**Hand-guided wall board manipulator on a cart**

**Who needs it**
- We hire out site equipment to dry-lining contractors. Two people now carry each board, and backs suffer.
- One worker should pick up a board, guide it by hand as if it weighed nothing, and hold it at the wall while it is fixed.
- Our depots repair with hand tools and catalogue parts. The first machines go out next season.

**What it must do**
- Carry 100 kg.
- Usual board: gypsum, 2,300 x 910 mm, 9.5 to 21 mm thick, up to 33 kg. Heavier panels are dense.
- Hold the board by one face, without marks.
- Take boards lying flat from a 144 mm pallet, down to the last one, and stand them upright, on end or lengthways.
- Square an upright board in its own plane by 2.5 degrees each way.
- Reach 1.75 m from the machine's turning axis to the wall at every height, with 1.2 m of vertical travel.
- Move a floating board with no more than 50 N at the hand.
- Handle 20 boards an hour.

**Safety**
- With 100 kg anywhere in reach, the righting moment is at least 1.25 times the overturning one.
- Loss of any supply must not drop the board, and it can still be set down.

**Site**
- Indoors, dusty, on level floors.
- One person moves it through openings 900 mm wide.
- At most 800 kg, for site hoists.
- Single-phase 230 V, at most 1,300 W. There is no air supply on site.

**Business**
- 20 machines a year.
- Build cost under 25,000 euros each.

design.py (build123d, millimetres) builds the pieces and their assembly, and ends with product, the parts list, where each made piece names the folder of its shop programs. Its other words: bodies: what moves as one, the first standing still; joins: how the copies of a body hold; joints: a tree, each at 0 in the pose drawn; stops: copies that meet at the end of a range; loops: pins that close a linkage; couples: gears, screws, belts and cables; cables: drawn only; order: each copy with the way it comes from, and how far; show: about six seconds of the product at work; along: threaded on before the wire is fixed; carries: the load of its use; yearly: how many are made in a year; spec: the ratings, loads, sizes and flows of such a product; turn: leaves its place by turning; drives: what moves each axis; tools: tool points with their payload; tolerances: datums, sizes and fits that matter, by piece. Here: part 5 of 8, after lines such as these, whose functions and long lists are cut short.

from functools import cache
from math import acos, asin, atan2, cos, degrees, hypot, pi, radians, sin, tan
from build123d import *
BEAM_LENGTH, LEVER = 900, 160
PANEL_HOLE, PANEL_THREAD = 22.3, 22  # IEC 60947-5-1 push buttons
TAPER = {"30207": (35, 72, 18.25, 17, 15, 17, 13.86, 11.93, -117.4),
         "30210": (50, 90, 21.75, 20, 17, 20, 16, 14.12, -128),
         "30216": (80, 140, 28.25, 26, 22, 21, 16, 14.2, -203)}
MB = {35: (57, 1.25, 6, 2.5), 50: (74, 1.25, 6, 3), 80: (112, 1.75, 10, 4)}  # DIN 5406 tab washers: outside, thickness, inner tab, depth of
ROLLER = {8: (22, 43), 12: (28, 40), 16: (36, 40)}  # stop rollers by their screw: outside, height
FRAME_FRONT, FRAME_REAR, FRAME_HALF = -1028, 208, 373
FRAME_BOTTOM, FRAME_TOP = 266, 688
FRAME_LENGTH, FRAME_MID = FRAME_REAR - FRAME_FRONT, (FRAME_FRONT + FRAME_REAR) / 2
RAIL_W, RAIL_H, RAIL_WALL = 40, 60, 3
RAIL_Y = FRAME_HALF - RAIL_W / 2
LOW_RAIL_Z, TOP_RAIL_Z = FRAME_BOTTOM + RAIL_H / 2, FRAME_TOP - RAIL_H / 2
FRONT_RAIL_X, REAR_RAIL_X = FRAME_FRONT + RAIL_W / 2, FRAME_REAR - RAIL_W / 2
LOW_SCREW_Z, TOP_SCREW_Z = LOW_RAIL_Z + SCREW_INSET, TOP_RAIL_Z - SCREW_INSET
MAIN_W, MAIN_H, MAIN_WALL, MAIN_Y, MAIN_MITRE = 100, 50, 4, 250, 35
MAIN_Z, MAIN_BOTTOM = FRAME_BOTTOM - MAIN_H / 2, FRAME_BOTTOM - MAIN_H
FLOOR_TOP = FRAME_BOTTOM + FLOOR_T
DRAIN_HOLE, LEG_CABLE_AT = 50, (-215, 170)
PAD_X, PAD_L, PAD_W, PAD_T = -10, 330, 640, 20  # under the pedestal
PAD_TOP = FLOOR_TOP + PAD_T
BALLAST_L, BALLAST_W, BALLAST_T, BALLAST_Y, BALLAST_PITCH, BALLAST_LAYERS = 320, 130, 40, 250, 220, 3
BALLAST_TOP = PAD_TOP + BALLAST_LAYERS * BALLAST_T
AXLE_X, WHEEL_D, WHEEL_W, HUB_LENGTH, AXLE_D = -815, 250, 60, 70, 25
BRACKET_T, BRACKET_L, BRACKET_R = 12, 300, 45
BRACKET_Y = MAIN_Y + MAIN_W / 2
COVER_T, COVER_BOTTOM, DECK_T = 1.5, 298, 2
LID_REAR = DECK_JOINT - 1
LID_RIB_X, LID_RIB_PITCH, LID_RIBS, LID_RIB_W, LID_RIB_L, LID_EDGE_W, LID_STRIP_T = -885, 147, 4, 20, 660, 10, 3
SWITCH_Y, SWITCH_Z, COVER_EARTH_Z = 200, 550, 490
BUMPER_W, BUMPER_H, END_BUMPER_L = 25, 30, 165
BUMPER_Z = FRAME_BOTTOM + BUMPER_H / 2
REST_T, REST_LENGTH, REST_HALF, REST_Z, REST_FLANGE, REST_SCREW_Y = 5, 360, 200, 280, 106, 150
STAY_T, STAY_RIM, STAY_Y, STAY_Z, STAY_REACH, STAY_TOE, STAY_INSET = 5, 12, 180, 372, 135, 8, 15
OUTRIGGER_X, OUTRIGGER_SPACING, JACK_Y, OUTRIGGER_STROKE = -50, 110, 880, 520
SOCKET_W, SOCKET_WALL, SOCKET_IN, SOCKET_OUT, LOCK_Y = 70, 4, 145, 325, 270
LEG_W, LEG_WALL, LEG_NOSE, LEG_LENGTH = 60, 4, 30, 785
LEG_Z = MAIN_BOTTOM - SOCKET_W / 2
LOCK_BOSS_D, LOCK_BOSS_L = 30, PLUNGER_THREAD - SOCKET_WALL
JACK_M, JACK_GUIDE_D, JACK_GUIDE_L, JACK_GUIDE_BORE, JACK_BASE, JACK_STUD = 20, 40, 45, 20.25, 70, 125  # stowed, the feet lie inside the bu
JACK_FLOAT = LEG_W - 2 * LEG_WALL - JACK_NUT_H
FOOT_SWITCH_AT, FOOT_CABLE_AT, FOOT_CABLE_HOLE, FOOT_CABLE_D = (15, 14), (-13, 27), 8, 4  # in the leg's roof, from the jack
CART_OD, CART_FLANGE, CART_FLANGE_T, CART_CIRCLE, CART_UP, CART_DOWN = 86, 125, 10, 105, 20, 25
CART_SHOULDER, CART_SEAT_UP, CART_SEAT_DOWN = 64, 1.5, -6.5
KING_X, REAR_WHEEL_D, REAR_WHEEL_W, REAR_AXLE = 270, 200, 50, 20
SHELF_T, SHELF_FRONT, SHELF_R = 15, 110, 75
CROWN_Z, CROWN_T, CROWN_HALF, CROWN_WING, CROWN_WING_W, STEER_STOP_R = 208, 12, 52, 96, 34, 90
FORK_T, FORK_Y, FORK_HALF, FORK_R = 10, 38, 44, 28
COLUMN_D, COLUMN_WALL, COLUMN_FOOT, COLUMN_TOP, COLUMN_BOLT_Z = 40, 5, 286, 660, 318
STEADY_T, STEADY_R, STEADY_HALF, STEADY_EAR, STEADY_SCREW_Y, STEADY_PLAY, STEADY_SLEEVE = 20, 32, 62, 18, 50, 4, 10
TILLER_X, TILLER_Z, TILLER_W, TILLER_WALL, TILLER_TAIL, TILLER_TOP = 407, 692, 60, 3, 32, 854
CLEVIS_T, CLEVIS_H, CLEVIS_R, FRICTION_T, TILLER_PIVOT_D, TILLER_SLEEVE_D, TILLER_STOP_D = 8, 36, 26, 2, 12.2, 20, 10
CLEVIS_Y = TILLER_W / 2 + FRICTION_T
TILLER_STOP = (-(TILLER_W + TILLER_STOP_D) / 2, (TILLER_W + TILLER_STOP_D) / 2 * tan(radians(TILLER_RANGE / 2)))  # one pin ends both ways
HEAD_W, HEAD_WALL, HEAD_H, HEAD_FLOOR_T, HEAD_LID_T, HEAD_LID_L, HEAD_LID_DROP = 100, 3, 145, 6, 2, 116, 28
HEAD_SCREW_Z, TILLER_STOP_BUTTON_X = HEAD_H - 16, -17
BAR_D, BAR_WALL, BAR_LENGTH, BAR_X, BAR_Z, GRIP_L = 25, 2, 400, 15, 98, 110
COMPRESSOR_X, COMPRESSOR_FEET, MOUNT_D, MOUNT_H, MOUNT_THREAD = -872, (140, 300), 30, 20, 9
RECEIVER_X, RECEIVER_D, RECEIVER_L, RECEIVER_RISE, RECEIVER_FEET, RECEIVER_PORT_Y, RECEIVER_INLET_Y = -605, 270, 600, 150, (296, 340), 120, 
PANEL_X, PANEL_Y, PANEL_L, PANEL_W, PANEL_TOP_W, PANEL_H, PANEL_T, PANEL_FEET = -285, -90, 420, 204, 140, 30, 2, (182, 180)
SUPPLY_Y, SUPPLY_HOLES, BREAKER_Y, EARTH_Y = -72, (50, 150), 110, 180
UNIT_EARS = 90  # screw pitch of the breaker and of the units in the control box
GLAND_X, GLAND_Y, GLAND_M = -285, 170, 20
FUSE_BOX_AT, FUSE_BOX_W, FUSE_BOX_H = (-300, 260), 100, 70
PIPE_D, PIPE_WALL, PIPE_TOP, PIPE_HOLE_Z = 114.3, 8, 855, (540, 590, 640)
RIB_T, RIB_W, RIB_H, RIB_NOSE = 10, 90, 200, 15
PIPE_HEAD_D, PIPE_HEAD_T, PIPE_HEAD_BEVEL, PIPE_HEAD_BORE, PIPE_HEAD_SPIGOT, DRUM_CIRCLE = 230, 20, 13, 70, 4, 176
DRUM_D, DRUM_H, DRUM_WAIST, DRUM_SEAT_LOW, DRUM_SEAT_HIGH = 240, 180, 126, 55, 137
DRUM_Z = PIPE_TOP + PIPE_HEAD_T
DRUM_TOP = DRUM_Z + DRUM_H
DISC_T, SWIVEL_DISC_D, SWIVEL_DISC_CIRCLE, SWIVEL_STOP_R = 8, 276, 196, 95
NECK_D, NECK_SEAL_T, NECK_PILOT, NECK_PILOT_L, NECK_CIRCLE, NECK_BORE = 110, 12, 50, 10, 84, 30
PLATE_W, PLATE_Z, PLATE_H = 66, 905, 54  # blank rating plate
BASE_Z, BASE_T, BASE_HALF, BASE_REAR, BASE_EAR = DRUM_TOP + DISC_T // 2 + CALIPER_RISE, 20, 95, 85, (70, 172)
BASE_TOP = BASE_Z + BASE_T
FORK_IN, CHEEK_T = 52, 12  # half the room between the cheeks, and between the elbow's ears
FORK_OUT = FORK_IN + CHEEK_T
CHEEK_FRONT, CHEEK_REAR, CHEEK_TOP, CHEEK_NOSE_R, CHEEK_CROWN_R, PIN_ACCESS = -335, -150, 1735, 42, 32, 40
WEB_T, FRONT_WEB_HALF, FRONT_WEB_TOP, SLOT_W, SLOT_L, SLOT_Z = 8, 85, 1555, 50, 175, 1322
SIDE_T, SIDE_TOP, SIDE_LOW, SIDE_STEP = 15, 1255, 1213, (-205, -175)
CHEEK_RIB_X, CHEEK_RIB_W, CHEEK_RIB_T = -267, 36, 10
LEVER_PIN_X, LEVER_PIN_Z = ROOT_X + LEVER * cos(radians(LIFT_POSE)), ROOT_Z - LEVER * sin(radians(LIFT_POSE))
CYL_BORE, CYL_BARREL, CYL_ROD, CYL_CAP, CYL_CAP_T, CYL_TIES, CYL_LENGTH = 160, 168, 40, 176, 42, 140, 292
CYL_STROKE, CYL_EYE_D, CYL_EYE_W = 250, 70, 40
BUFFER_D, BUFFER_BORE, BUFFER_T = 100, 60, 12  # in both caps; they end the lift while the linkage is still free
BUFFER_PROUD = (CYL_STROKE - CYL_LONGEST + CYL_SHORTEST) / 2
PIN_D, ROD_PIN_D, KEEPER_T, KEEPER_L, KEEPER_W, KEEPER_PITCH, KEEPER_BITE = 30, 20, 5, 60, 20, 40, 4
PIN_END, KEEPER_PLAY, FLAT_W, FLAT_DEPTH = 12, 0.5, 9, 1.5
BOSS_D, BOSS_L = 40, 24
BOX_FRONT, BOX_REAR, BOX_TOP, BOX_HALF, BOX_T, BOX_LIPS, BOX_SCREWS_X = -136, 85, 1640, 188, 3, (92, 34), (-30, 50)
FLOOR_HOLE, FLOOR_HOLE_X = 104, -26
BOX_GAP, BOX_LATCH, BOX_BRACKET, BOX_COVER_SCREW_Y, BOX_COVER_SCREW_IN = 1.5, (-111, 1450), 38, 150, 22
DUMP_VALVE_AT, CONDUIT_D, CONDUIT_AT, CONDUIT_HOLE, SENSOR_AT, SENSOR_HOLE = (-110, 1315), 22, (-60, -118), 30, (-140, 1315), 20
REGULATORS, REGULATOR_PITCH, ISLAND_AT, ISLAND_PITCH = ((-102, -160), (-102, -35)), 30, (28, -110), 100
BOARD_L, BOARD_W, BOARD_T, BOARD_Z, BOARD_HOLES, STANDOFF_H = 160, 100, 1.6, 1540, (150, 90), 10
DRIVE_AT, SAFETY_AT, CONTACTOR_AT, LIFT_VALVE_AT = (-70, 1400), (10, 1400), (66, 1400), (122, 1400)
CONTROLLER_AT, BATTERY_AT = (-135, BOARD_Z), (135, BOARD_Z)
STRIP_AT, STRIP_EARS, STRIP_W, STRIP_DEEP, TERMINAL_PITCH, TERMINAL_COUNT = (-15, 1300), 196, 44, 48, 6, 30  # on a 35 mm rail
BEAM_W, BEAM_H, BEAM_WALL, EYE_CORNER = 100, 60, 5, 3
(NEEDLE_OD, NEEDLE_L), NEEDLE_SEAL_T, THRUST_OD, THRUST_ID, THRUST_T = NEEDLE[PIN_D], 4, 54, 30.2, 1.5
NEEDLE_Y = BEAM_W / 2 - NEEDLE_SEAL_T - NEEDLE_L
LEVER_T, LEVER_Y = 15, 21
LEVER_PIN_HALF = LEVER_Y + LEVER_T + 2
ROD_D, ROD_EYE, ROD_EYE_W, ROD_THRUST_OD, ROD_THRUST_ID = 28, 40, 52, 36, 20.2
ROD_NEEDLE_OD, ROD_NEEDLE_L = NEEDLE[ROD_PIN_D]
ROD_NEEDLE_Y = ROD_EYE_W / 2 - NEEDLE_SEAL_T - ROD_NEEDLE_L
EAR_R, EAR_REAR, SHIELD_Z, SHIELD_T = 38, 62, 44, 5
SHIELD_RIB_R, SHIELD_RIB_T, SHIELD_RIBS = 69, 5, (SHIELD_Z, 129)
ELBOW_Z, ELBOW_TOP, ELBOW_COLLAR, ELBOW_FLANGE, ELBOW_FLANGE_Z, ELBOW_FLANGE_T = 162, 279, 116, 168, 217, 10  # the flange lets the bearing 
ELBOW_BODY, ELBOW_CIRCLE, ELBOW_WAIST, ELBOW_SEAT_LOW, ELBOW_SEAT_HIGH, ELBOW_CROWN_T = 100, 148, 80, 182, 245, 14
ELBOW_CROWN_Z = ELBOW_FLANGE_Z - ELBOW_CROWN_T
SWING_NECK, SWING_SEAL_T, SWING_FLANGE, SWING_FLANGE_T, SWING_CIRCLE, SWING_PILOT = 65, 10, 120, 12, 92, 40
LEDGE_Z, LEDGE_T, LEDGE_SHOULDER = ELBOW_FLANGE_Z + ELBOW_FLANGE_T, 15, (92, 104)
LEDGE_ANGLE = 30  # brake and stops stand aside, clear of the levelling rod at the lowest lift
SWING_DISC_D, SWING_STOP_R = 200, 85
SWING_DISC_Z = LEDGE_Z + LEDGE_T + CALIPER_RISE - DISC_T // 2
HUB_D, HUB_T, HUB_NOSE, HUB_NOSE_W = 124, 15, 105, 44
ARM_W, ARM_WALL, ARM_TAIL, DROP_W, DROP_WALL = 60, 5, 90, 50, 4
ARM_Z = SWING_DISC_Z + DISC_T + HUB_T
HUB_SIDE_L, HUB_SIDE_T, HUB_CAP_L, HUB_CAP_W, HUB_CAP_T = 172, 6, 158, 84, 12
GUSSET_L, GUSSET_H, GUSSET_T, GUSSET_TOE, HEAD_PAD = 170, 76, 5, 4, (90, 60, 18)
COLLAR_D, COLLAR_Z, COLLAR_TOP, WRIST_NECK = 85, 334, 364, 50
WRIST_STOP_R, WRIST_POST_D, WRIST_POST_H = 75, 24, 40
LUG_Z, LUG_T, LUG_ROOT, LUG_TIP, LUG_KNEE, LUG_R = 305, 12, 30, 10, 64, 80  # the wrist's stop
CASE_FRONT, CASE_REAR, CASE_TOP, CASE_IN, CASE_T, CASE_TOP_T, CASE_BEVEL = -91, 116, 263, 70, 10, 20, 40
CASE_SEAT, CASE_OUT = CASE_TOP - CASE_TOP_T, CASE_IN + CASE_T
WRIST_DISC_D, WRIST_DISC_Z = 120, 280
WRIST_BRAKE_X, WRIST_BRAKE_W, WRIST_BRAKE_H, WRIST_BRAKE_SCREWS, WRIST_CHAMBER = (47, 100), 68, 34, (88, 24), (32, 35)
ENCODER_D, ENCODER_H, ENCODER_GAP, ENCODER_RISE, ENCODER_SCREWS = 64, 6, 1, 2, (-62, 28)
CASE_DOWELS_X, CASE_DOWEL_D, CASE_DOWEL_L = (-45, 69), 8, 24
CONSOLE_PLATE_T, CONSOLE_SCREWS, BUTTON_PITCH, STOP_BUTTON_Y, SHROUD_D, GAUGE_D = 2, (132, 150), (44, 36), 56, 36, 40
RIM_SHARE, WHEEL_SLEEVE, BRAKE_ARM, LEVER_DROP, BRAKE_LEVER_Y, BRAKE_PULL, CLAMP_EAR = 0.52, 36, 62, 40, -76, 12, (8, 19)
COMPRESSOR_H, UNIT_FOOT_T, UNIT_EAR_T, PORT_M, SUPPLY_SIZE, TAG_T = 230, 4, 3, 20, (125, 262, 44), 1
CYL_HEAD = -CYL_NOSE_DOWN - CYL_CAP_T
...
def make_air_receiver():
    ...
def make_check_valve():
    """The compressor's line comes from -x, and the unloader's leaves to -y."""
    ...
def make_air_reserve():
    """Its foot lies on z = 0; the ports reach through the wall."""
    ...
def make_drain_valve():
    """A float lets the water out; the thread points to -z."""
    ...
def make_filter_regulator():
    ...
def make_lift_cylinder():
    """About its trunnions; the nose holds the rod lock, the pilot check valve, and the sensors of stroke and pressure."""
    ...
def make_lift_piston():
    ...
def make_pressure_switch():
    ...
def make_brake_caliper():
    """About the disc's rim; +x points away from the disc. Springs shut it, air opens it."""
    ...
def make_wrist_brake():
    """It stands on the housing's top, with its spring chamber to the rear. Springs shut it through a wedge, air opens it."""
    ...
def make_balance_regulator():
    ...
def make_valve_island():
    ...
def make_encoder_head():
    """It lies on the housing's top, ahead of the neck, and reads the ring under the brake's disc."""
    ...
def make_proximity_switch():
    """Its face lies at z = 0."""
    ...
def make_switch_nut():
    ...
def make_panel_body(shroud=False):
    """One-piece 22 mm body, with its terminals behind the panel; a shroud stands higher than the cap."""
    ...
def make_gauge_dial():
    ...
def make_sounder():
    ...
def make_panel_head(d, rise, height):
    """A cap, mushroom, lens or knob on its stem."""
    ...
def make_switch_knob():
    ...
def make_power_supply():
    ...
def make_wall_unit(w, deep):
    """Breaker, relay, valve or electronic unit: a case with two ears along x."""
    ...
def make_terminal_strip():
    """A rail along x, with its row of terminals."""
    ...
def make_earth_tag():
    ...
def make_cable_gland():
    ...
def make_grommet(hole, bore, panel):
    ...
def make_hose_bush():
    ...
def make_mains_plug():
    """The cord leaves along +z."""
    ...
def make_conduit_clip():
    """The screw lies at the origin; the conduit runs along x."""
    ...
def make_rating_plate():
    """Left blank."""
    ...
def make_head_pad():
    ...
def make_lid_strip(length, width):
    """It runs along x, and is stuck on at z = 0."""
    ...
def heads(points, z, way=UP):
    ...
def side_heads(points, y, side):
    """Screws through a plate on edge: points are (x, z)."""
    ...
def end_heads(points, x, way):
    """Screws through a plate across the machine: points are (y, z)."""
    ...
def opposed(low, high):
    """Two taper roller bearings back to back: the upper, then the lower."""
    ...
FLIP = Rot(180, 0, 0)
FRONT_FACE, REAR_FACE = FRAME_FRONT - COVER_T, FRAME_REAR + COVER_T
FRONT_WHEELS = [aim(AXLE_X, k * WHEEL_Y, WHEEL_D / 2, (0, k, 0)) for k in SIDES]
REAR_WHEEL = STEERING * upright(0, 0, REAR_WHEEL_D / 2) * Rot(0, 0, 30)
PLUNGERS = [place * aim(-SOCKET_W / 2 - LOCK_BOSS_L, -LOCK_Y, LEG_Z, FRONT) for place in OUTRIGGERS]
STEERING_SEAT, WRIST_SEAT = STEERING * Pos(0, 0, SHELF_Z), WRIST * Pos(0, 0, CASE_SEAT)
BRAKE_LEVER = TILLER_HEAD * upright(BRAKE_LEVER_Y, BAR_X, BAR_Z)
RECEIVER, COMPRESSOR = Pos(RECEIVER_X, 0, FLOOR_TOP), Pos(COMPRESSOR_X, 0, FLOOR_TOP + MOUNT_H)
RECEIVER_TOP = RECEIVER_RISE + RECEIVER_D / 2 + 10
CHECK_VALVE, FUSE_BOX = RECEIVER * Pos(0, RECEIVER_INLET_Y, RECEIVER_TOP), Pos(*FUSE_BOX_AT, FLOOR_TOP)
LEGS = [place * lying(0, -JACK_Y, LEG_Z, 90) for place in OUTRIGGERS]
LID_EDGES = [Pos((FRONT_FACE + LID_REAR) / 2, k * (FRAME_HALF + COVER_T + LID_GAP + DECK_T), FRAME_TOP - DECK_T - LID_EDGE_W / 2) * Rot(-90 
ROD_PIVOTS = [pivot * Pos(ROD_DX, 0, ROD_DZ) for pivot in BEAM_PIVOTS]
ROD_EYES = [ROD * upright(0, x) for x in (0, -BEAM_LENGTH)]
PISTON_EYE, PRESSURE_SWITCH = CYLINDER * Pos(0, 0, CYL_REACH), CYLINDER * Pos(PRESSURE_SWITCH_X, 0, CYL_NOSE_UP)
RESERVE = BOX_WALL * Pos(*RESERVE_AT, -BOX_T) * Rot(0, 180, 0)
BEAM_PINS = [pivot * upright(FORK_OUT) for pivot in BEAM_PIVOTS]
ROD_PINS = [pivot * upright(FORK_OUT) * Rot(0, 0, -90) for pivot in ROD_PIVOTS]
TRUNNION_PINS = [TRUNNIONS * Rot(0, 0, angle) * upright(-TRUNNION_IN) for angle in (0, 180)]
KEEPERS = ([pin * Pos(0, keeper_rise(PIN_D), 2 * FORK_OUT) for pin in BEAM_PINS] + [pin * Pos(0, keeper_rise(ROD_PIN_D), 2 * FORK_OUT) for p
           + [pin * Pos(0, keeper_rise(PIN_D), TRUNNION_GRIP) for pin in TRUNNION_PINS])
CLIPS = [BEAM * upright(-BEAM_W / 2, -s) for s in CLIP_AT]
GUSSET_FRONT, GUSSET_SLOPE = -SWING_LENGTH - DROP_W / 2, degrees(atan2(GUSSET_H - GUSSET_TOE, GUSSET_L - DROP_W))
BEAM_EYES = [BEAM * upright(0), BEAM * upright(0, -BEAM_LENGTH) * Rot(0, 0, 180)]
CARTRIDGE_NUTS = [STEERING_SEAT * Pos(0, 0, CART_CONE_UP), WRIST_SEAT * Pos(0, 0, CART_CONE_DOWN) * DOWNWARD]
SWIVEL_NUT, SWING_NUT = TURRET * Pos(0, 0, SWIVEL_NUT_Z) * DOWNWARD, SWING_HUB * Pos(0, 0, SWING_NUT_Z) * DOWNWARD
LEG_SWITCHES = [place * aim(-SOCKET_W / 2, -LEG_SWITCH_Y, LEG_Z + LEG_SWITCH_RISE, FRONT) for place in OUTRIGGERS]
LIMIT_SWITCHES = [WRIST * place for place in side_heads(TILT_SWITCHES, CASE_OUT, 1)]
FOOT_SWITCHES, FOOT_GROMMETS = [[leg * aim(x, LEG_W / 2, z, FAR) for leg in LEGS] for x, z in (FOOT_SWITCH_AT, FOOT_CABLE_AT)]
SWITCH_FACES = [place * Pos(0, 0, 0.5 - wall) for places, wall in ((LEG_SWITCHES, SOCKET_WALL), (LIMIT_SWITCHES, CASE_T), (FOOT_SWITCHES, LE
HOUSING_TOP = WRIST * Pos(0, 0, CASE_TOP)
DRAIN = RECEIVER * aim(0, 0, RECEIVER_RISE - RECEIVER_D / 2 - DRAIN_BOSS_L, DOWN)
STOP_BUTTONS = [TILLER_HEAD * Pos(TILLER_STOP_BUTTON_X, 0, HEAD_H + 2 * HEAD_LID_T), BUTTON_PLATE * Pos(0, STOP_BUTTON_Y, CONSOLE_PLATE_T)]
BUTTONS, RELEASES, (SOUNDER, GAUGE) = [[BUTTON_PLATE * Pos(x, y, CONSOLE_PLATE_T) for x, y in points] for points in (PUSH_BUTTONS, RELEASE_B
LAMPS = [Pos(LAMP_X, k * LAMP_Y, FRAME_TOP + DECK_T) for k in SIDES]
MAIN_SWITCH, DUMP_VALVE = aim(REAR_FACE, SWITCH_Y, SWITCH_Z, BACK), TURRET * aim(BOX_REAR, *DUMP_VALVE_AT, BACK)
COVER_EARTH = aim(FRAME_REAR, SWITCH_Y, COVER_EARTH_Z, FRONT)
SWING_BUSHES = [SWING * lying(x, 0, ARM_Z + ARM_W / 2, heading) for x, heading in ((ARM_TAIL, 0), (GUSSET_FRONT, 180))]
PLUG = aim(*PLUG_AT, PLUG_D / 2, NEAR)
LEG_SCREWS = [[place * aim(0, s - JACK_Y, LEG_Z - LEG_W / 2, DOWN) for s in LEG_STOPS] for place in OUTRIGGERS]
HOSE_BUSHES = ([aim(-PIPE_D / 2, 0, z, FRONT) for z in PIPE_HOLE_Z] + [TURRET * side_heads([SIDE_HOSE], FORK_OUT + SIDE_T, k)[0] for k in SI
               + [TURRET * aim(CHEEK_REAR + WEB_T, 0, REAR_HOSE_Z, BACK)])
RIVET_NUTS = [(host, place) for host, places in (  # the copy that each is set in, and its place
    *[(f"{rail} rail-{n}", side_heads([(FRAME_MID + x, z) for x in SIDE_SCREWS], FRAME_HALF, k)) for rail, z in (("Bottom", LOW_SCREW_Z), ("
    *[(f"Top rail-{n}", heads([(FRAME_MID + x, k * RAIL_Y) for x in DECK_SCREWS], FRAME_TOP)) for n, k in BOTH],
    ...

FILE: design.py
if __name__ == "__main__":
    assembly = Compound(children=[
        # chassis
        *[lying(FRAME_REAR, k * MAIN_Y, MAIN_Z, 180) * make_main_rail() for k in SIDES],  # Main rail
        *[place * lying(0, 0, MAIN_Z, 90) * make_cross_beam() for place in OUTRIGGERS],  # Cross beam
        *[lying(FRAME_MID, k * RAIL_Y, LOW_RAIL_Z, 90 - 90 * k) * make_bottom_rail() for k in SIDES],  # Bottom rail
        *[lying(FRAME_MID, k * RAIL_Y, TOP_RAIL_Z, 90 - 90 * k) * make_top_rail() for k in SIDES],  # Top rail
        *[lying(x, 0, LOW_RAIL_Z, heading) * make_bottom_cross_rail() for x, heading in ((FRONT_RAIL_X, 90), (REAR_RAIL_X, -90))],  # Bottom cross rail
        *[lying(x, 0, TOP_RAIL_Z, heading) * make_top_cross_rail() for x, heading in ((FRONT_RAIL_X, 90), (FRAME_MID, 90), (REAR_RAIL_X, -90))],  # Top cross rail
        *[Pos(x, k * y, FRAME_BOTTOM + RAIL_H) * make_frame_post() for x, y in FRAME_POSTS for k in SIDES],  # Frame post
        Pos(0, 0, FRAME_BOTTOM) * make_floor_plate(),  # Floor plate-1
        Pos(0, 0, FLOOR_TOP) * make_pedestal_pad(),  # Pedestal pad-1
        Pos(0, 0, PAD_TOP) * make_pedestal_pipe(),  # Pedestal pipe-1
        *[Rot(0, 0, 90 * k) * upright(RIB_T / 2, PIPE_D / 2, PAD_TOP) * make_pedestal_rib() for k in range(4)],  # Pedestal rib
        Pos(0, 0, PIPE_TOP) * make_pedestal_head(),  # Pedestal head-1
        *[place * make_axle_bracket() for place in pair(BRACKET_Y, BRACKET_T, AXLE_X, WHEEL_D / 2)],  # Axle bracket
        *[aim(AXLE_X, k * (BRACKET_Y + BRACKET_T), WHEEL_D / 2, (0, k, 0)) * make_stub_axle() for k in SIDES],  # Stub axle
        STEERING_SEAT * make_steering_shelf(),  # Steering shelf-1
        *[place * lying(0, -SOCKET_IN, LEG_Z, -90) * make_outrigger_socket() for place in OUTRIGGERS],  # Outrigger socket
        *[place * Pos(0, 0, -LOCK_BOSS_L) * make_lock_boss() for place in PLUNGERS],  # Lock boss
        *[place * make_rivet_nut() for _, place in RIVET_NUTS],  # Rivet nut
        *[place * make_hose_bush() for place in HOSE_BUSHES],  # Hose bush
        *[Pos(PAD_X, k * BALLAST_Y, PAD_TOP + layer * BALLAST_T) * make_ballast_plate() for layer in range(BALLAST_LAYERS) for k in SIDES],  # Ballast plate
        *[place * make_ring(17, 30, WASHER_T[16]) for place in heads(BALLAST_BOLTS, BALLAST_TOP)],  # Ballast washer
        *[place * make_hex_bolt(16, 140) for place in heads(BALLAST_BOLTS, BALLAST_TOP + WASHER_T[16])],  # Ballast bolt
        Pos(0, 0, FRAME_BOTTOM - BALLAST_T) * make_floor_ballast(),  # Floor ballast-1
        *[place * make_ring(17, 30, WASHER_T[16]) for place in heads(FLOOR_BALLAST_BOLTS, FLOOR_TOP)],  # Floor ballast washer
        *[place * make_hex_bolt(16, 40) for place in heads(FLOOR_BALLAST_BOLTS, FLOOR_TOP + WASHER_T[16])],  # Floor ballast bolt
        # front wheels
        *[place * make_wheel_sleeve() for place in FRONT_WHEELS],  # Front wheel sleeve
        *[place * make_wheel_centre(WHEEL_D, WHEEL_W) for place in FRONT_WHEELS],  # Front wheel centre
        *[place * make_tyre(WHEEL_D, WHEEL_W) for place in FRONT_WHEELS],  # Front tyre
        *[place * Pos(0, 0, HUB_LENGTH / 2) * make_ring(10.5, 30, WASHER_T[10]) for place in FRONT_WHEELS],  # Axle washer
        *[place * Pos(0, 0, HUB_LENGTH / 2 + WASHER_T[10]) * make_hex_bolt(10, 20) for place in FRONT_WHEELS],  # Axle screw
        # outriggers
        *[leg * make_outrigger_leg() for leg in LEGS],  # Outrigger leg
        *[place * Pos(0, -JACK_Y, LEG_Z - LEG_W / 2 - JACK_GUIDE_L) * make_jack_guide() for place in OUTRIGGERS],  # Jack guide
        *[leg * Pos(0, JACK_FLOAT / 2, 0) * make_jack_nut() for leg in LEGS],  # Jack nut
        *[place * Pos(0, -JACK_Y, 0) * make_jack() for place in OUTRIGGERS],  # Jack
        *[place * lying(0, -JACK_Y - LEG_NOSE, LEG_Z, -90) * make_tube_plug(LEG_W, LEG_WALL) for place in OUTRIGGERS],  # Leg plug
        *[leg * Pos(0, 0, LEG_LENGTH - LEG_NOSE) * make_tube_plug(LEG_W, LEG_WALL, FOOT_CABLE_D + 0.5) for leg in LEGS],  # Leg cable plug
        *[place * make_cap_screw(6, 16) for places in LEG_SCREWS for place in places],  # Leg stop screw
        *[place * make_plunger_body() for place in PLUNGERS],  # Index plunger
        *[place * make_plunger_pin() for place in PLUNGERS],  # Index pin
        *[place * make_proximity_switch() for place in SWITCH_FACES[:2]],  # Leg switch
        *[place * make_proximity_switch() for place in SWITCH_FACES[4:]],  # Foot switch
        *[place * make_switch_nut() for place in LEG_SWITCHES + LIMIT_SWITCHES + FOOT_SWITCHES],  # Switch nut
        *[place * make_grommet(FOOT_CABLE_HOLE, FOOT_CABLE_D + 0.5, LEG_WALL) for place in FOOT_GROMMETS],  # Leg grommet
        Pos(*LEG_CABLE_AT, FLOOR_TOP) * make_hose_bush(),  # Floor bush-1
        # steering and wrist share one bearing cartridge
        *[seat * make_bearing_cartridge() for seat in (STEERING_SEAT, WRIST_SEAT)],  # Bearing cartridge
        *[seat * place * make_taper_cup("30207") for seat in (STEERING_SEAT, WRIST_SEAT) for place in opposed(CART_SEAT_DOWN, CART_SEAT_UP)],  # Cartridge cup
        *[seat * place * make_taper_cone("30207") for seat in (STEERING_SEAT, WRIST_SEAT) for place in opposed(CART_SEAT_DOWN, CART_SEAT_UP)],  # Cartridge cone
        *[seat * place * make_seal_ring("30207") for seat in (STEERING_SEAT, WRIST_SEAT) for place in opposed(CART_SEAT_DOWN, CART_SEAT_UP)],  # Cartridge seal ring
        *[place * make_tab_washer(35) for place in CARTRIDGE_NUTS],  # Cartridge tab washer
        *[place * Pos(0, 0, MB[35][1]) * make_lock_nut(35) for place in CARTRIDGE_NUTS],  # Cartridge nut
        *[STEERING_SEAT * place * make_cap_screw(8, 25) for place in ring(4, CART_CIRCLE, SHELF_T, 45)],  # Steering cartridge screw
        STEERING_SEAT * aim(-STEER_STOP_R, 0, 0, DOWN) * make_stop_roller(8),  # Steering stop-1
        STEERING_SEAT * aim(-STEER_STOP_R, 0, -ROLLER[8][1], DOWN) * make_cap_screw(8, 55),  # Steering stop screw-1
        STEERING * make_kingpin(),  # Kingpin-1
        STEERING * Pos(0, 0, CROWN_Z) * make_fork_crown(),  # Fork crown-1
        *[place * make_fork_leg() for place in pair(FORK_Y, FORK_T, KING_X, REAR_WHEEL_D / 2)],  # Fork leg
        REAR_WHEEL * make_brake_plate(),  # Rear brake plate-1
        REAR_WHEEL * make_wheel_centre(REAR_WHEEL_D, REAR_WHEEL_W),  # Rear wheel centre-1
        REAR_WHEEL * make_tyre(REAR_WHEEL_D, REAR_WHEEL_W),  # Rear tyre-1
        REAR_WHEEL * Pos(0, 0, FORK_Y + FORK_T) * make_hex_bolt(REAR_AXLE, 130),  # Rear axle-1
        REAR_WHEEL * FLIP * Pos(0, 0, FORK_Y + FORK_T) * make_nyloc_nut(REAR_AXLE),  # Rear axle nut-1
        STEERING * Pos(0, 0, TOP_SCREW_Z - STEADY_T / 2) * make_column_steady(),  # Column steady-1
        *[place * make_ring(6.4, STEADY_SLEEVE, STEADY_EAR) for place in end_heads(STEADY_SCREWS, REAR_FACE, BACK)],  # Steady sleeve
        *[place * make_ring(6.4, 12, WASHER_T[6]) for place in end_heads(STEADY_SCREWS, REAR_FACE + STEADY_EAR, BACK)],  # Steady washer
        *[place * make_cap_screw(6, 35) for place in end_heads(STEADY_SCREWS, REAR_FACE + STEADY_EAR + WASHER_T[6], BACK)],  # Steady screw
        STEERING * Pos(0, 0, COLUMN_FOOT) * make_steering_column(),  # Steering column-1
        STEERING * Pos(0, 0, COLUMN_TOP) * make_column_cap(),  # Column cap-1
        STEERING * aim(0, -COLUMN_D / 2, COLUMN_BOLT_Z, NEAR) * make_cap_screw(8, 55),  # Column bolt-1
        STEERING * aim(0, COLUMN_D / 2, COLUMN_BOLT_Z, FAR) * make_nyloc_nut(8),  # Column nut-1
        *[place * make_tiller_clevis() for place in pair(CLEVIS_Y, CLEVIS_T, TILLER_X, TILLER_Z)],  # Tiller clevis
        upright(CLEVIS_Y + CLEVIS_T, TILLER_X + TILLER_STOP[0], TILLER_Z + TILLER_STOP[1]) * make_dowel(TILLER_STOP_D, 80),  # Tiller stop pin-1
        *[place * make_ring(TILLER_PIVOT_D, 44, FRICTION_T) for place in pair(TILLER_W / 2, FRICTION_T, TILLER_X, TILLER_Z)],  # Friction washer
        aim(TILLER_X, -CLEVIS_Y - CLEVIS_T, TILLER_Z, NEAR) * make_hex_bolt(12, 100),  # Tiller bolt-1
        aim(TILLER_X, CLEVIS_Y + CLEVIS_T, TILLER_Z, FAR) * make_nyloc_nut(12),  # Tiller nut-1
        # tiller
        Pos(TILLER_X, 0, TILLER_Z) * make_tiller_tube(),  # Tiller tube-1
        upright(TILLER_W / 2, TILLER_X, TILLER_Z) * make_tiller_sleeve(),  # Tiller sleeve-1
        Pos(TILLER_X, 0, TILLER_TOP) * make_tiller_head_floor(),  # Tiller head floor-1
        TILLER_HEAD * make_tiller_head(),  # Tiller head-1
        TILLER_HEAD * make_grommet(SENSOR_HOLE, 15, HEAD_FLOOR_T),  # Tiller grommet-1
        TILLER_HEAD * upright(0, BAR_X, BAR_Z) * make_tiller_bar(),  # Tiller bar-1
        TILLER_HEAD * make_tiller_lid(),  # Tiller lid-1
        *[TILLER_HEAD * aim(-BAR_X, k * (HEAD_W / 2 + HEAD_LID_T), HEAD_SCREW_Z, (0, k, 0)) * make_button_screw(6, 16) for k in SIDES],  # Tiller lid screw
        *[TILLER_HEAD * aim(BAR_X, k * BAR_LENGTH / 2, BAR_Z, (0, k, 0)) * make_tiller_grip() for k in SIDES],  # Tiller grip
        BRAKE_LEVER * make_brake_lever_clamp(),  # Brake lever clamp-1
        BRAKE_LEVER * aim(*CLAMP_EAR, 0, BACK) * make_cap_screw(5, 16),  # Clamp screw-1
        BRAKE_LEVER * make_brake_lever(),  # Brake lever-1
        # air and power supply
        *[place * make_rubber_mount() for place in heads(corners(COMPRESSOR_FEET, COMPRESSOR_X), FLOOR_TOP)],  # Rubber mount
        COMPRESSOR * make_compressor(),  # Compressor-1
        *[COMPRESSOR * place * make_cap_screw(8, 12) for place in heads(corners(COMPRESSOR_FEET), UNIT_FOOT_T)],  # Compressor screw
        RECEIVER * make_air_receiver(),  # Air receiver-1
        *[RECEIVER * place * make_cap_screw(8, 12) for place in heads(corners(RECEIVER_FEET), UNIT_FOOT_T)],  # Receiver screw
        RECEIVER * Pos(0, RECEIVER_PORT_Y, RECEIVER_TOP) * make_filter_regulator(),  # Filter regulator-1
        DRAIN * make_drain_valve(),  # Drain valve-1
        CHECK_VALVE * make_check_valve(),  # Check valve-1
        FUSE_BOX * make_wall_unit(FUSE_BOX_W, FUSE_BOX_H),  # Fuse box-1
        *[place * make_cap_screw(4, 10) for place in heads(FUSE_BOX_SCREWS, FLOOR_TOP + UNIT_EAR_T)],  # Fuse box screw
        MAINS_PANEL * make_mains_panel(),  # Mains panel-1
        *[MAINS_PANEL * place * make_button_screw(6, 8) for place in heads(corners(PANEL_FEET), PANEL_T)],  # Mains panel screw
        MAINS_PANEL * Pos(0, SUPPLY_Y, PANEL_H) * make_power_supply(),  # Power supply-1
        *[MAINS_PANEL * place * make_cap_screw(4, 5) for place in heads(corners(SUPPLY_HOLES, 0, SUPPLY_Y), PANEL_H - PANEL_T, DOWN)],  # Supply screw
        MAINS_PANEL * Pos(0, BREAKER_Y, PANEL_H) * make_wall_unit(54, 75),  # Breaker-1
        *[MAINS_PANEL * Pos(k * UNIT_EARS / 2, BREAKER_Y, PANEL_H + UNIT_EAR_T) * make_cap_screw(4, 12) for k in SIDES],  # Breaker screw
        *[MAINS_PANEL * aim(k * UNIT_EARS / 2, BREAKER_Y, PANEL_H - PANEL_T, DOWN) * make_nyloc_nut(4) for k in SIDES],  # Breaker nut
        *[place * make_earth_tag() for place in (MAINS_PANEL * Pos(0, EARTH_Y, PANEL_H), COVER_EARTH)],  # Earth tag
        MAINS_PANEL * Pos(0, EARTH_Y, PANEL_H + TAG_T) * make_cap_screw(4, 10),  # Earth screw-1
        MAINS_PANEL * aim(0, EARTH_Y, PANEL_H - PANEL_T, DOWN) * make_nyloc_nut(4),  # Earth nut-1
        COVER_EARTH * FLIP * Pos(0, 0, COVER_T) * make_cap_screw(4, 10),  # Cover earth screw-1
        COVER_EARTH * Pos(0, 0, TAG_T) * make_nyloc_nut(4),  # Cover earth nut-1
        aim(GLAND_X, GLAND_Y, FRAME_BOTTOM, DOWN) * make_cable_gland(),  # Cord gland-1
        PLUG * make_mains_plug(),  # Mains plug-1
        # covers
        *[place * make_side_cover() for place in pair(FRAME_HALF, COVER_T)],  # Side cover
        *[place * make_button_screw(6, 16) for k in SIDES for place in side_heads(SIDE_COVER_SCREWS, FRAME_HALF + COVER_T, k)],  # Side cover screw
        across(FRONT_FACE) * make_front_cover(),  # Front cover-1
        *[place * make_button_screw(6, 16) for place in end_heads(END_COVER_SCREWS + STEADY_SCREWS, FRONT_FACE, FRONT)],  # Front cover screw
        across(FRAME_REAR) * make_rear_cover(),  # Rear cover-1
        *[place * make_button_screw(6, 16) for place in end_heads(END_COVER_SCREWS + REST_SCREWS, REAR_FACE, BACK)],  # Rear cover screw
        aim(REAR_FACE, SWITCH_Y / 2, SWITCH_Z, BACK) * make_grommet(SENSOR_HOLE, 15, COVER_T),  # Rear grommet-1
        Pos(0, 0, FRAME_TOP) * make_front_lid(),  # Front lid-1
        *[place * make_button_screw(6, 16) for place in heads(LID_SCREWS, FRAME_TOP + DECK_T)],  # Lid screw
        *[Pos(LID_RIB_X + k * LID_RIB_PITCH, 0, FRAME_TOP + DECK_T) * Rot(0, 0, 90) * make_lid_strip(LID_RIB_L, LID_RIB_W) for k in range(LID_RIBS)],  # Lid rib
        *[place * make_lid_strip(LID_REAR - FRONT_FACE, LID_EDGE_W) for place in LID_EDGES],  # Lid edge
        *[place * make_deck_half() for place in (Pos(0, 0, FRAME_TOP + DECK_T) * FLIP, Pos(0, 0, FRAME_TOP))],  # Deck half
        *[Pos(x, k * y, FRAME_TOP + DECK_T) * make_button_screw(6, 16) for k in SIDES for x, y in DECK_HALF_SCREWS],  # Deck screw
        Pos(FRONT_FACE, 0, REST_Z) * make_board_rest(),  # Board rest-1
        *[place * make_rest_stay() for place in pair(STAY_Y - STAY_INSET, STAY_T, FRONT_FACE - REST_T, REST_Z + REST_T)],  # Rest stay
        *[place * make_button_screw(6, 20) for place in end_heads(REST_SCREWS + STAY_SCREWS, FRONT_FACE - REST_T, FRONT)],  # Rest screw
        *[lying(FRAME_MID, k * FRAME_HALF, BUMPER_Z, 90 - 90 * k) * make_bumper(FRAME_LENGTH + 2 * BUMPER_W) for k in SIDES],  # Side bumper
        *[lying(x, k * (FRAME_HALF - END_BUMPER_L / 2), BUMPER_Z, heading) * make_bumper(END_BUMPER_L) for x, heading in ((FRAME_FRONT, 90), (FRAME_REAR, -90)) for k in SIDES],  # End bumper
        # 22 mm buttons, lamps and switches
        *[place * make_panel_body() for place in STOP_BUTTONS],  # Stop button
        *[place * make_panel_head(40, 20, 19) for place in STOP_BUTTONS],  # Stop button head
        *[place * make_panel_body() for place in BUTTONS],  # Push button
        *[place * make_panel_head(22, BEZEL_H + PANEL_TRAVEL, 4) for place in BUTTONS],  # Push button cap
        *[place * make_panel_body(shroud=True) for place in RELEASES],  # Release button
        *[place * make_panel_head(22, BEZEL_H + PANEL_TRAVEL, 4) for place in RELEASES],  # Release button cap
        SOUNDER * make_sounder(),  # Sounder-1
        GAUGE * make_panel_body(),  # Vacuum gauge-1
        GAUGE * make_gauge_dial(),  # Vacuum gauge dial-1
        *[place * make_panel_body() for place in LAMPS],  # Deck lamp
        *[place * make_panel_head(26, BEZEL_H, 22) for place in LAMPS],  # Deck lamp lens
        MAIN_SWITCH * make_panel_body(),  # Main switch-1
        MAIN_SWITCH * make_switch_knob(),  # Main switch knob-1
        DUMP_VALVE * make_panel_body(),  # Dump valve-1
        DUMP_VALVE * make_panel_head(PANEL_STEM + 2, BEZEL_H + PANEL_TRAVEL, 56),  # Dump valve knob-1
        *[place * FLIP * Pos(0, 0, HEAD_LID_T) * make_ring(PANEL_THREAD, 28, 6) for place in STOP_BUTTONS],  # Stop button nut
        *[place * FLIP * Pos(0, 0, CONSOLE_PLATE_T) * make_ring(PANEL_THREAD, 28, 6) for place in BUTTONS],  # Push button nut
        *[place * FLIP * Pos(0, 0, CONSOLE_PLATE_T) * make_ring(PANEL_THREAD, 28, 6) for place in RELEASES],  # Release button nut
        SOUNDER * FLIP * Pos(0, 0, CONSOLE_PLATE_T) * make_ring(PANEL_THREAD, 28, 6),  # Sounder nut-1
        GAUGE * FLIP * Pos(0, 0, CONSOLE_PLATE_T) * make_ring(PANEL_THREAD, 28, 6),  # Vacuum gauge nut-1
        *[place * FLIP * Pos(0, 0, DECK_T) * make_ring(PANEL_THREAD, 28, 6) for place in LAMPS],  # Deck lamp nut
        MAIN_SWITCH * FLIP * Pos(0, 0, COVER_T) * make_ring(PANEL_THREAD, 28, 6),  # Main switch nut-1

        DUMP_VALVE * FLIP * Pos(0, 0, BOX_T) * make_ring(PANEL_THREAD, 28, 6),  # Dump valve nut-1
        # swivel
        Pos(0, 0, DRUM_Z) * make_swivel_drum(),  # Swivel drum-1
        *[place * make_cap_screw(12, 40) for place in ring(8, DRUM_CIRCLE, PIPE_TOP, 22.5, DOWN)],  # Drum screw
        Rot(0, 0, PLATE_ANGLE) * Pos(0, 0, PLATE_Z) * make_rating_plate(),  # Rating plate-1
        *[Pos(0, 0, DRUM_Z) * place * make_taper_cup("30216") for place in opposed(DRUM_SEAT_LOW, DRUM_SEAT_HIGH)],  # Swivel cup
        *[Pos(0, 0, DRUM_Z) * place * make_taper_cone("30216") for place in opposed(DRUM_SEAT_LOW, DRUM_SEAT_HIGH)],  # Swivel cone
        aim(0, 0, DRUM_TOP, DOWN) * make_shaft_seal(NECK_D, TAPER["30216"][1], NECK_SEAL_T),  # Swivel seal-1
        TURRET * make_swivel_spindle(),  # Swivel spindle-1
        SWIVEL_NUT * make_tab_washer(80),  # Swivel tab washer-1
        SWIVEL_NUT * Pos(0, 0, MB[80][1]) * make_lock_nut(80),  # Swivel nut-1
        Pos(0, 0, DRUM_TOP) * make_swivel_disc(),  # Swivel disc-1
        *[place * make_button_screw(8, 20) for place in ring(4, SWIVEL_DISC_CIRCLE, DRUM_TOP + DISC_T, 45)],  # Swivel disc screw
        *[place * make_stop_roller(16) for place in heads(SWIVEL_STOPS, DRUM_TOP + DISC_T)],  # Swivel stop
        *[place * make_cap_screw(16, 70) for place in heads(SWIVEL_STOPS, DRUM_TOP + DISC_T + ROLLER[16][1])],  # Swivel stop screw
        TURRET * aim(-SWIVEL_STOP_R, 0, BASE_Z, DOWN) * make_stop_roller(16),  # Swivel striker-1
        TURRET * aim(-SWIVEL_STOP_R, 0, BASE_Z - ROLLER[16][1], DOWN) * make_cap_screw(16, 60),  # Swivel striker screw-1
        *[place * make_brake_caliper() for place in (TURRET * SWIVEL_CALIPER, LEDGE * SWING_CALIPER)],  # Brake caliper
        *[TURRET * place * make_cap_screw(8, 35) for place in heads(SWIVEL_CALIPER_SCREWS, BASE_TOP)],  # Swivel caliper screw
        # turret
        TURRET * Pos(0, 0, BASE_Z) * make_turret_base(),  # Turret base-1
        *[TURRET * place * make_cap_screw(12, 40) for place in ring(8, NECK_CIRCLE, BASE_TOP, 22.5)],  # Turret screw
        *[TURRET * place * make_turret_cheek() for place in pair(FORK_IN, CHEEK_T)],  # Turret cheek
        *[TURRET * place * make_turret_side() for place in pair(FORK_OUT, SIDE_T)],  # Turret side
        TURRET * across(CHEEK_FRONT - WEB_T) * make_turret_front_web(),  # Turret front web-1
        TURRET * across(CHEEK_REAR) * make_turret_rear_web(),  # Turret rear web-1
        TURRET * across(BASE_REAR - WEB_T, 0, BASE_TOP) * make_turret_end_plate(),  # Turret end plate-1
        *[TURRET * Pos(CHEEK_RIB_X, 0, 0) * Rot(0, 0, 90 - 90 * k) * across(-CHEEK_RIB_T / 2, FORK_OUT) * make_cheek_rib() for k in SIDES],  # Cheek rib
        *[pivot * place * make_pin_boss() for pivot in ROD_PIVOTS for place in pair(FORK_IN - BOSS_L, BOSS_L)],  # Pin boss
        CYLINDER * make_lift_cylinder(),  # Lift cylinder-1
        CYLINDER * make_lift_piston(),  # Lift piston-1
        *[CYLINDER * Pos(0, 0, z) * make_ring(BUFFER_BORE, BUFFER_D, BUFFER_T) for z in (CYL_HEAD - BUFFER_PROUD, CYL_HEAD - CYL_LENGTH + BUFFER_PROUD - BUFFER_T)],  # Cylinder buffer
        PRESSURE_SWITCH * make_pressure_switch(),  # Cylinder pressure switch-1
        PISTON_EYE * upright(NEEDLE_L / 2) * make_needle_bearing(PIN_D),  # Piston bearing-1
        *[PISTON_EYE * aim(0, k * NEEDLE_L / 2, 0, (0, k, 0)) * make_needle_seal(PIN_D) for k in SIDES],  # Piston seal
        PISTON_EYE * Pos(0, 0, CYL_EYE_D / 2 - 1) * make_grease_nipple(),  # Piston nipple-1
        *[place * make_trunnion_pin() for place in TRUNNION_PINS],  # Trunnion pin
        *[place * make_beam_pin() for place in BEAM_PINS],  # Beam pin
        *[place * make_rod_pin() for place in ROD_PINS],  # Rod pin
        *[place * make_keeper_plate() for place in KEEPERS],  # Keeper plate
        *[place * Pos(k * KEEPER_PITCH / 2, 0, KEEPER_T) * make_cap_screw(6, 16) for place in KEEPERS for k in SIDES],  # Keeper screw
        # control box
        TURRET * make_control_box(),  # Control box-1
        *[TURRET * place * make_cap_screw(8, 16) for place in heads(BOX_SCREWS, SIDE_TOP + BOX_T)],  # Box screw
        *[TURRET * Pos(BOX_FRONT + BOX_T, k * (BOX_HALF + BOX_GAP), BOX_LATCH[1]) * Rot(90 + 90 * k, 0, 0) * make_box_bracket() for k in SIDES],  # Box bracket
        TURRET * make_box_cover(),  # Box cover-1
        *[TURRET * place * make_button_screw(6, 16) for place in end_heads(BOX_COVER_SCREWS, BOX_REAR + COVER_T, BACK)],  # Box cover screw
        *[TURRET * place * make_button_screw(6, 16) for k in SIDES for place in side_heads([BOX_LATCH], BOX_HALF + BOX_GAP + COVER_T, k)],  # Box side screw
        *[BOX_WALL * Pos(x, BOARD_Z + y, 0) * make_standoff() for x, y in BOARD_POSTS],  # Standoff
        BOX_WALL * Pos(0, BOARD_Z, STANDOFF_H) * make_interlock_board(),  # Interlock board-1
        *[BOX_WALL * Pos(x, BOARD_Z + y, STANDOFF_H + BOARD_T) * make_cap_screw(3, 6) for x, y in BOARD_POSTS],  # Board screw
        BOX_WALL * Pos(*DRIVE_AT, 0) * Rot(0, 0, 90) * make_wall_unit(90, 45),  # Tilt drive-1
        BOX_WALL * Pos(*CONTACTOR_AT, 0) * Rot(0, 0, 90) * make_wall_unit(45, 85),  # Stop contactor-1
        BOX_WALL * Pos(*SAFETY_AT, 0) * Rot(0, 0, 90) * make_wall_unit(45, 110),  # Safety relay-1
        BOX_WALL * Pos(*LIFT_VALVE_AT, 0) * Rot(0, 0, 90) * make_wall_unit(52, 70),  # Lift valve-1
        BOX_WALL * Pos(*CONTROLLER_AT, 0) * Rot(0, 0, 90) * make_wall_unit(90, 55),  # Controller-1
        BOX_WALL * Pos(*BATTERY_AT, 0) * Rot(0, 0, 90) * make_wall_unit(90, 130),  # Backup battery-1
        BOX_WALL * Pos(*STRIP_AT, 0) * make_terminal_strip(),  # Terminal strip-1
        RESERVE * make_air_reserve(),  # Air reserve-1
        *[BOX_WALL * place * make_button_screw(6, 12) for place in heads(RESERVE_SCREWS, 0)],  # Reserve screw
        *[BOX_WALL * place * make_button_screw(4, 12) for place in heads(WALL_UNIT_SCREWS, -BOX_T, DOWN)],  # Unit screw
        *[BOX_WALL * place * make_nyloc_nut(4) for place in heads(WALL_UNIT_SCREWS, UNIT_EAR_T)],  # Unit nut
        *[TURRET * Pos(x, y, BOX_TOP) * make_balance_regulator() for x, y in REGULATORS],  # Balance regulator
        TURRET * Pos(*ISLAND_AT, BOX_TOP) * make_valve_island(),  # Valve island-1
        *[TURRET * place * make_button_screw(6, 12) for place in heads(ROOF_SCREWS, BOX_TOP - BOX_T, DOWN)],  # Roof screw
        TURRET * Pos(*CONDUIT_AT, BOX_TOP) * make_grommet(CONDUIT_HOLE, CONDUIT_D + 1, BOX_T),  # Roof grommet-1
        TURRET * aim(BOX_FRONT, *SENSOR_AT, FRONT) * make_grommet(SENSOR_HOLE, 15, BOX_T),  # Sensor grommet-1
        TURRET * Pos(FLOOR_HOLE_X, 0, SIDE_TOP + BOX_T) * make_grommet(FLOOR_HOLE, FLOOR_HOLE - 8, BOX_T),  # Floor grommet-1
        TURRET * aim(LEVER_PIN_X, -FORK_OUT, LEVER_PIN_Z, NEAR) * make_grommet(PIN_ACCESS, PIN_ACCESS - 6, CHEEK_T),  # Cheek grommet-1
        # lift beam and levelling rod
        BEAM * lying(0, 0, 0, 180) * make_lift_beam(),  # Lift beam-1
        *[place * make_beam_eye() for place in BEAM_EYES],  # Beam eye
        *[BEAM * place * make_lift_lever() for place in pair(LEVER_Y, LEVER_T)],  # Lift lever
        *[BEAM * place * make_needle_bearing(PIN_D) for x in (0, -BEAM_LENGTH) for place in pair(NEEDLE_Y, NEEDLE_L, x)],  # Needle bearing
        *[place * make_needle_spacer() for place in BEAM_EYES],  # Needle spacer
        *[BEAM * aim(x, k * (NEEDLE_Y + NEEDLE_L), 0, (0, k, 0)) * make_needle_seal(PIN_D) for x in (0, -BEAM_LENGTH) for k in SIDES],  # Needle seal
        *[place * aim(BEAM_H / 2, 0, 0, BACK) * make_grease_nipple() for place in BEAM_EYES],  # Grease nipple
        *[BEAM * place * make_ring(THRUST_ID, THRUST_OD, THRUST_T) for x in (0, -BEAM_LENGTH) for place in pair(BEAM_W / 2, THRUST_T, x)],  # Beam washer
        BEAM * upright(LEVER_PIN_HALF, LEVER) * make_lever_pin(),  # Lever pin-1
        *[BEAM * Pos(LEVER, k * (LEVER_Y + LEVER_T / 2), PIN_D / 2 - FLAT_DEPTH + 12) * make_set_screw(8, 12) for k in SIDES],  # Lever set screw
        *[place * make_conduit_clip() for place in CLIPS],  # Conduit clip
        *[place * Pos(0, 0, CLIP_T) * make_button_screw(5, 8) for place in CLIPS],  # Clip screw
        ROD * lying(-BEAM_LENGTH / 2, 0, 0) * make_levelling_rod(),  # Levelling rod-1
        *[place * make_rod_eye() for place in ROD_EYES],  # Rod eye
        *[ROD * place * make_needle_bearing(ROD_PIN_D) for x in (0, -BEAM_LENGTH) for place in pair(ROD_NEEDLE_Y, ROD_NEEDLE_L, x)],  # Rod bearing
        *[ROD * aim(x, k * (ROD_NEEDLE_Y + ROD_NEEDLE_L), 0, (0, k, 0)) * make_needle_seal(ROD_PIN_D) for x in (0, -BEAM_LENGTH) for k in SIDES],  # Rod seal
        *[place * aim(0, ROD_EYE / 2, 0, FAR) * make_grease_nipple() for place in ROD_EYES],  # Rod nipple
        *[ROD * place * make_ring(ROD_THRUST_ID, ROD_THRUST_OD, THRUST_T) for x in (0, -BEAM_LENGTH) for place in pair(ROD_EYE_W / 2, THRUST_T, x)],  # Rod washer
        # elbow and swing
        LEDGE * make_elbow_housing(),  # Elbow housing-1
        *[ELBOW * place * make_elbow_ear() for place in pair(FORK_IN, CHEEK_T)],  # Elbow ear
        ELBOW * Pos(0, 0, SHIELD_Z) * make_elbow_shield(),  # Elbow shield-1
        *[ELBOW * Pos(0, 0, z) * make_shield_rib() for z in SHIELD_RIBS],  # Shield rib
        ELBOW * Pos(0, 0, ELBOW_CROWN_Z) * Rot(0, 0, LEDGE_ANGLE) * make_elbow_crown(),  # Elbow crown-1
        LEDGE * Pos(0, 0, LEDGE_Z) * make_caliper_ledge(),  # Caliper ledge-1
        *[LEDGE * place * make_cap_screw(8, 35) for place in heads(LEDGE_SCREWS, ELBOW_CROWN_Z, DOWN)],  # Ledge screw
        *[LEDGE * place * make_cap_screw(8, 30) for place in heads(SWING_CALIPER_SCREWS, LEDGE_Z, DOWN)],  # Swing caliper screw
        *[LEDGE * place * make_stop_roller(12) for place in heads(SWING_STOPS, LEDGE_Z + LEDGE_T)],  # Swing stop
        *[LEDGE * place * make_ring(13, 24, WASHER_T[12]) for place in heads(SWING_STOPS, LEDGE_Z + LEDGE_T + ROLLER[12][1])],  # Swing stop washer
        *[LEDGE * place * make_cap_screw(12, 55) for place in heads(SWING_STOPS, LEDGE_Z + LEDGE_T + ROLLER[12][1] + WASHER_T[12])],  # Swing stop screw
        *[ELBOW * place * make_taper_cup("30210") for place in opposed(ELBOW_SEAT_LOW, ELBOW_SEAT_HIGH)],  # Swing cup
        *[ELBOW * place * make_taper_cone("30210") for place in opposed(ELBOW_SEAT_LOW, ELBOW_SEAT_HIGH)],  # Swing cone
        ELBOW * Pos(0, 0, ELBOW_SEAT_LOW) * FLIP * make_seal_ring("30210"),  # Swing seal ring-1
        ELBOW * aim(0, 0, ELBOW_TOP, DOWN) * make_shaft_seal(SWING_NECK, TAPER["30210"][1], SWING_SEAL_T),  # Swing seal-1
        SWING_HUB * make_swing_spindle(),  # Swing spindle-1
        SWING_NUT * make_tab_washer(50),  # Swing tab washer-1
        SWING_NUT * Pos(0, 0, MB[50][1]) * make_lock_nut(50),  # Swing nut-1
        SWING_HUB * Pos(0, 0, SWING_DISC_Z) * make_swing_disc(),  # Swing disc-1
        *[SWING_HUB * place * make_cap_screw(10, 30) for place in ring(6, SWING_CIRCLE, SWING_DISC_Z - SWING_FLANGE_T, 30, DOWN)],  # Swing flange screw
        SWING_HUB * aim(-SWING_STOP_R, 0, SWING_DISC_Z, DOWN) * make_stop_roller(12),  # Swing striker-1
        SWING_HUB * aim(-SWING_STOP_R, 0, SWING_DISC_Z - ROLLER[12][1], DOWN) * make_cap_screw(12, 60),  # Swing striker screw-1
        SWING_HUB * Pos(0, 0, ARM_Z - HUB_T) * make_swing_hub(),  # Swing hub-1
        SWING * lying(ARM_TAIL, 0, ARM_Z + ARM_W / 2, 180) * make_swing_beam(),  # Swing beam-1
        *[place * make_tube_plug(ARM_W, ARM_WALL, CONDUIT_HOLE) for place in SWING_BUSHES],  # Conduit bush
        *[SWING * place * make_hub_doubler() for place in pair(ARM_W / 2, HUB_SIDE_T, ARM_TAIL - HUB_SIDE_L / 2, ARM_Z + ARM_W / 2)],  # Hub doubler
        SWING * Pos(0, 0, ARM_Z + ARM_W) * make_hub_cap(),  # Hub cap-1
        WRIST * Pos(0, 0, COLLAR_TOP) * make_drop_tube(),  # Drop tube-1
        *[SWING * place * make_arm_gusset() for place in pair(DROP_W / 2, GUSSET_T, GUSSET_FRONT, ARM_Z)],  # Arm gusset
        SWING * Pos(GUSSET_FRONT + (GUSSET_L + DROP_W) / 2, 0, ARM_Z - (GUSSET_H + GUSSET_TOE) / 2) * Rot(0, -GUSSET_SLOPE, 0) * make_head_pad(),  # Head pad-1
        WRIST * make_wrist_spindle(),  # Wrist spindle-1
        WRIST * Pos(0, 0, LUG_Z) * make_wrist_striker(),  # Wrist striker-1
        WRIST * Pos(0, 0, WRIST_DISC_Z) * make_wrist_disc(),  # Wrist disc-1
        HOUSING_TOP * Pos(0, 0, ENCODER_RISE) * make_ring(WRIST_NECK + 0.05, ENCODER_D, ENCODER_H),  # Encoder ring-1
        # gripper housing
        WRIST_SEAT * make_housing_top(),  # Housing top-1
        *[WRIST * place * make_cap_screw(8, 30) for place in ring(4, CART_CIRCLE, CASE_TOP, 45)],  # Wrist cartridge screw
        WRIST * Pos(-WRIST_STOP_R, 0, CASE_TOP) * make_ring(10.5, WRIST_POST_D, WRIST_POST_H),  # Wrist stop post-1
        WRIST * Pos(-WRIST_STOP_R, 0, CASE_TOP + WRIST_POST_H) * make_cap_screw(10, 60),  # Wrist stop screw-1
        HOUSING_TOP * make_wrist_brake(),  # Wrist brake-1
        *[HOUSING_TOP * place * make_cap_screw(8, 50) for place in heads(WRIST_BRAKE_HOLES, WRIST_BRAKE_H)],  # Wrist brake screw
        HOUSING_TOP * make_encoder_head(),  # Encoder head-1
        *[HOUSING_TOP * place * make_cap_screw(4, 16) for place in heads(ENCODER_HOLES, ENCODER_RISE + ENCODER_H)],  # Encoder screw
        *[WRIST * place * Pos(0, 0, -CASE_DOWEL_L) * make_dowel(CASE_DOWEL_D, CASE_DOWEL_L) for k in SIDES for place in side_heads(CASE_DOWELS, CASE_OUT, k)],  # Housing dowel
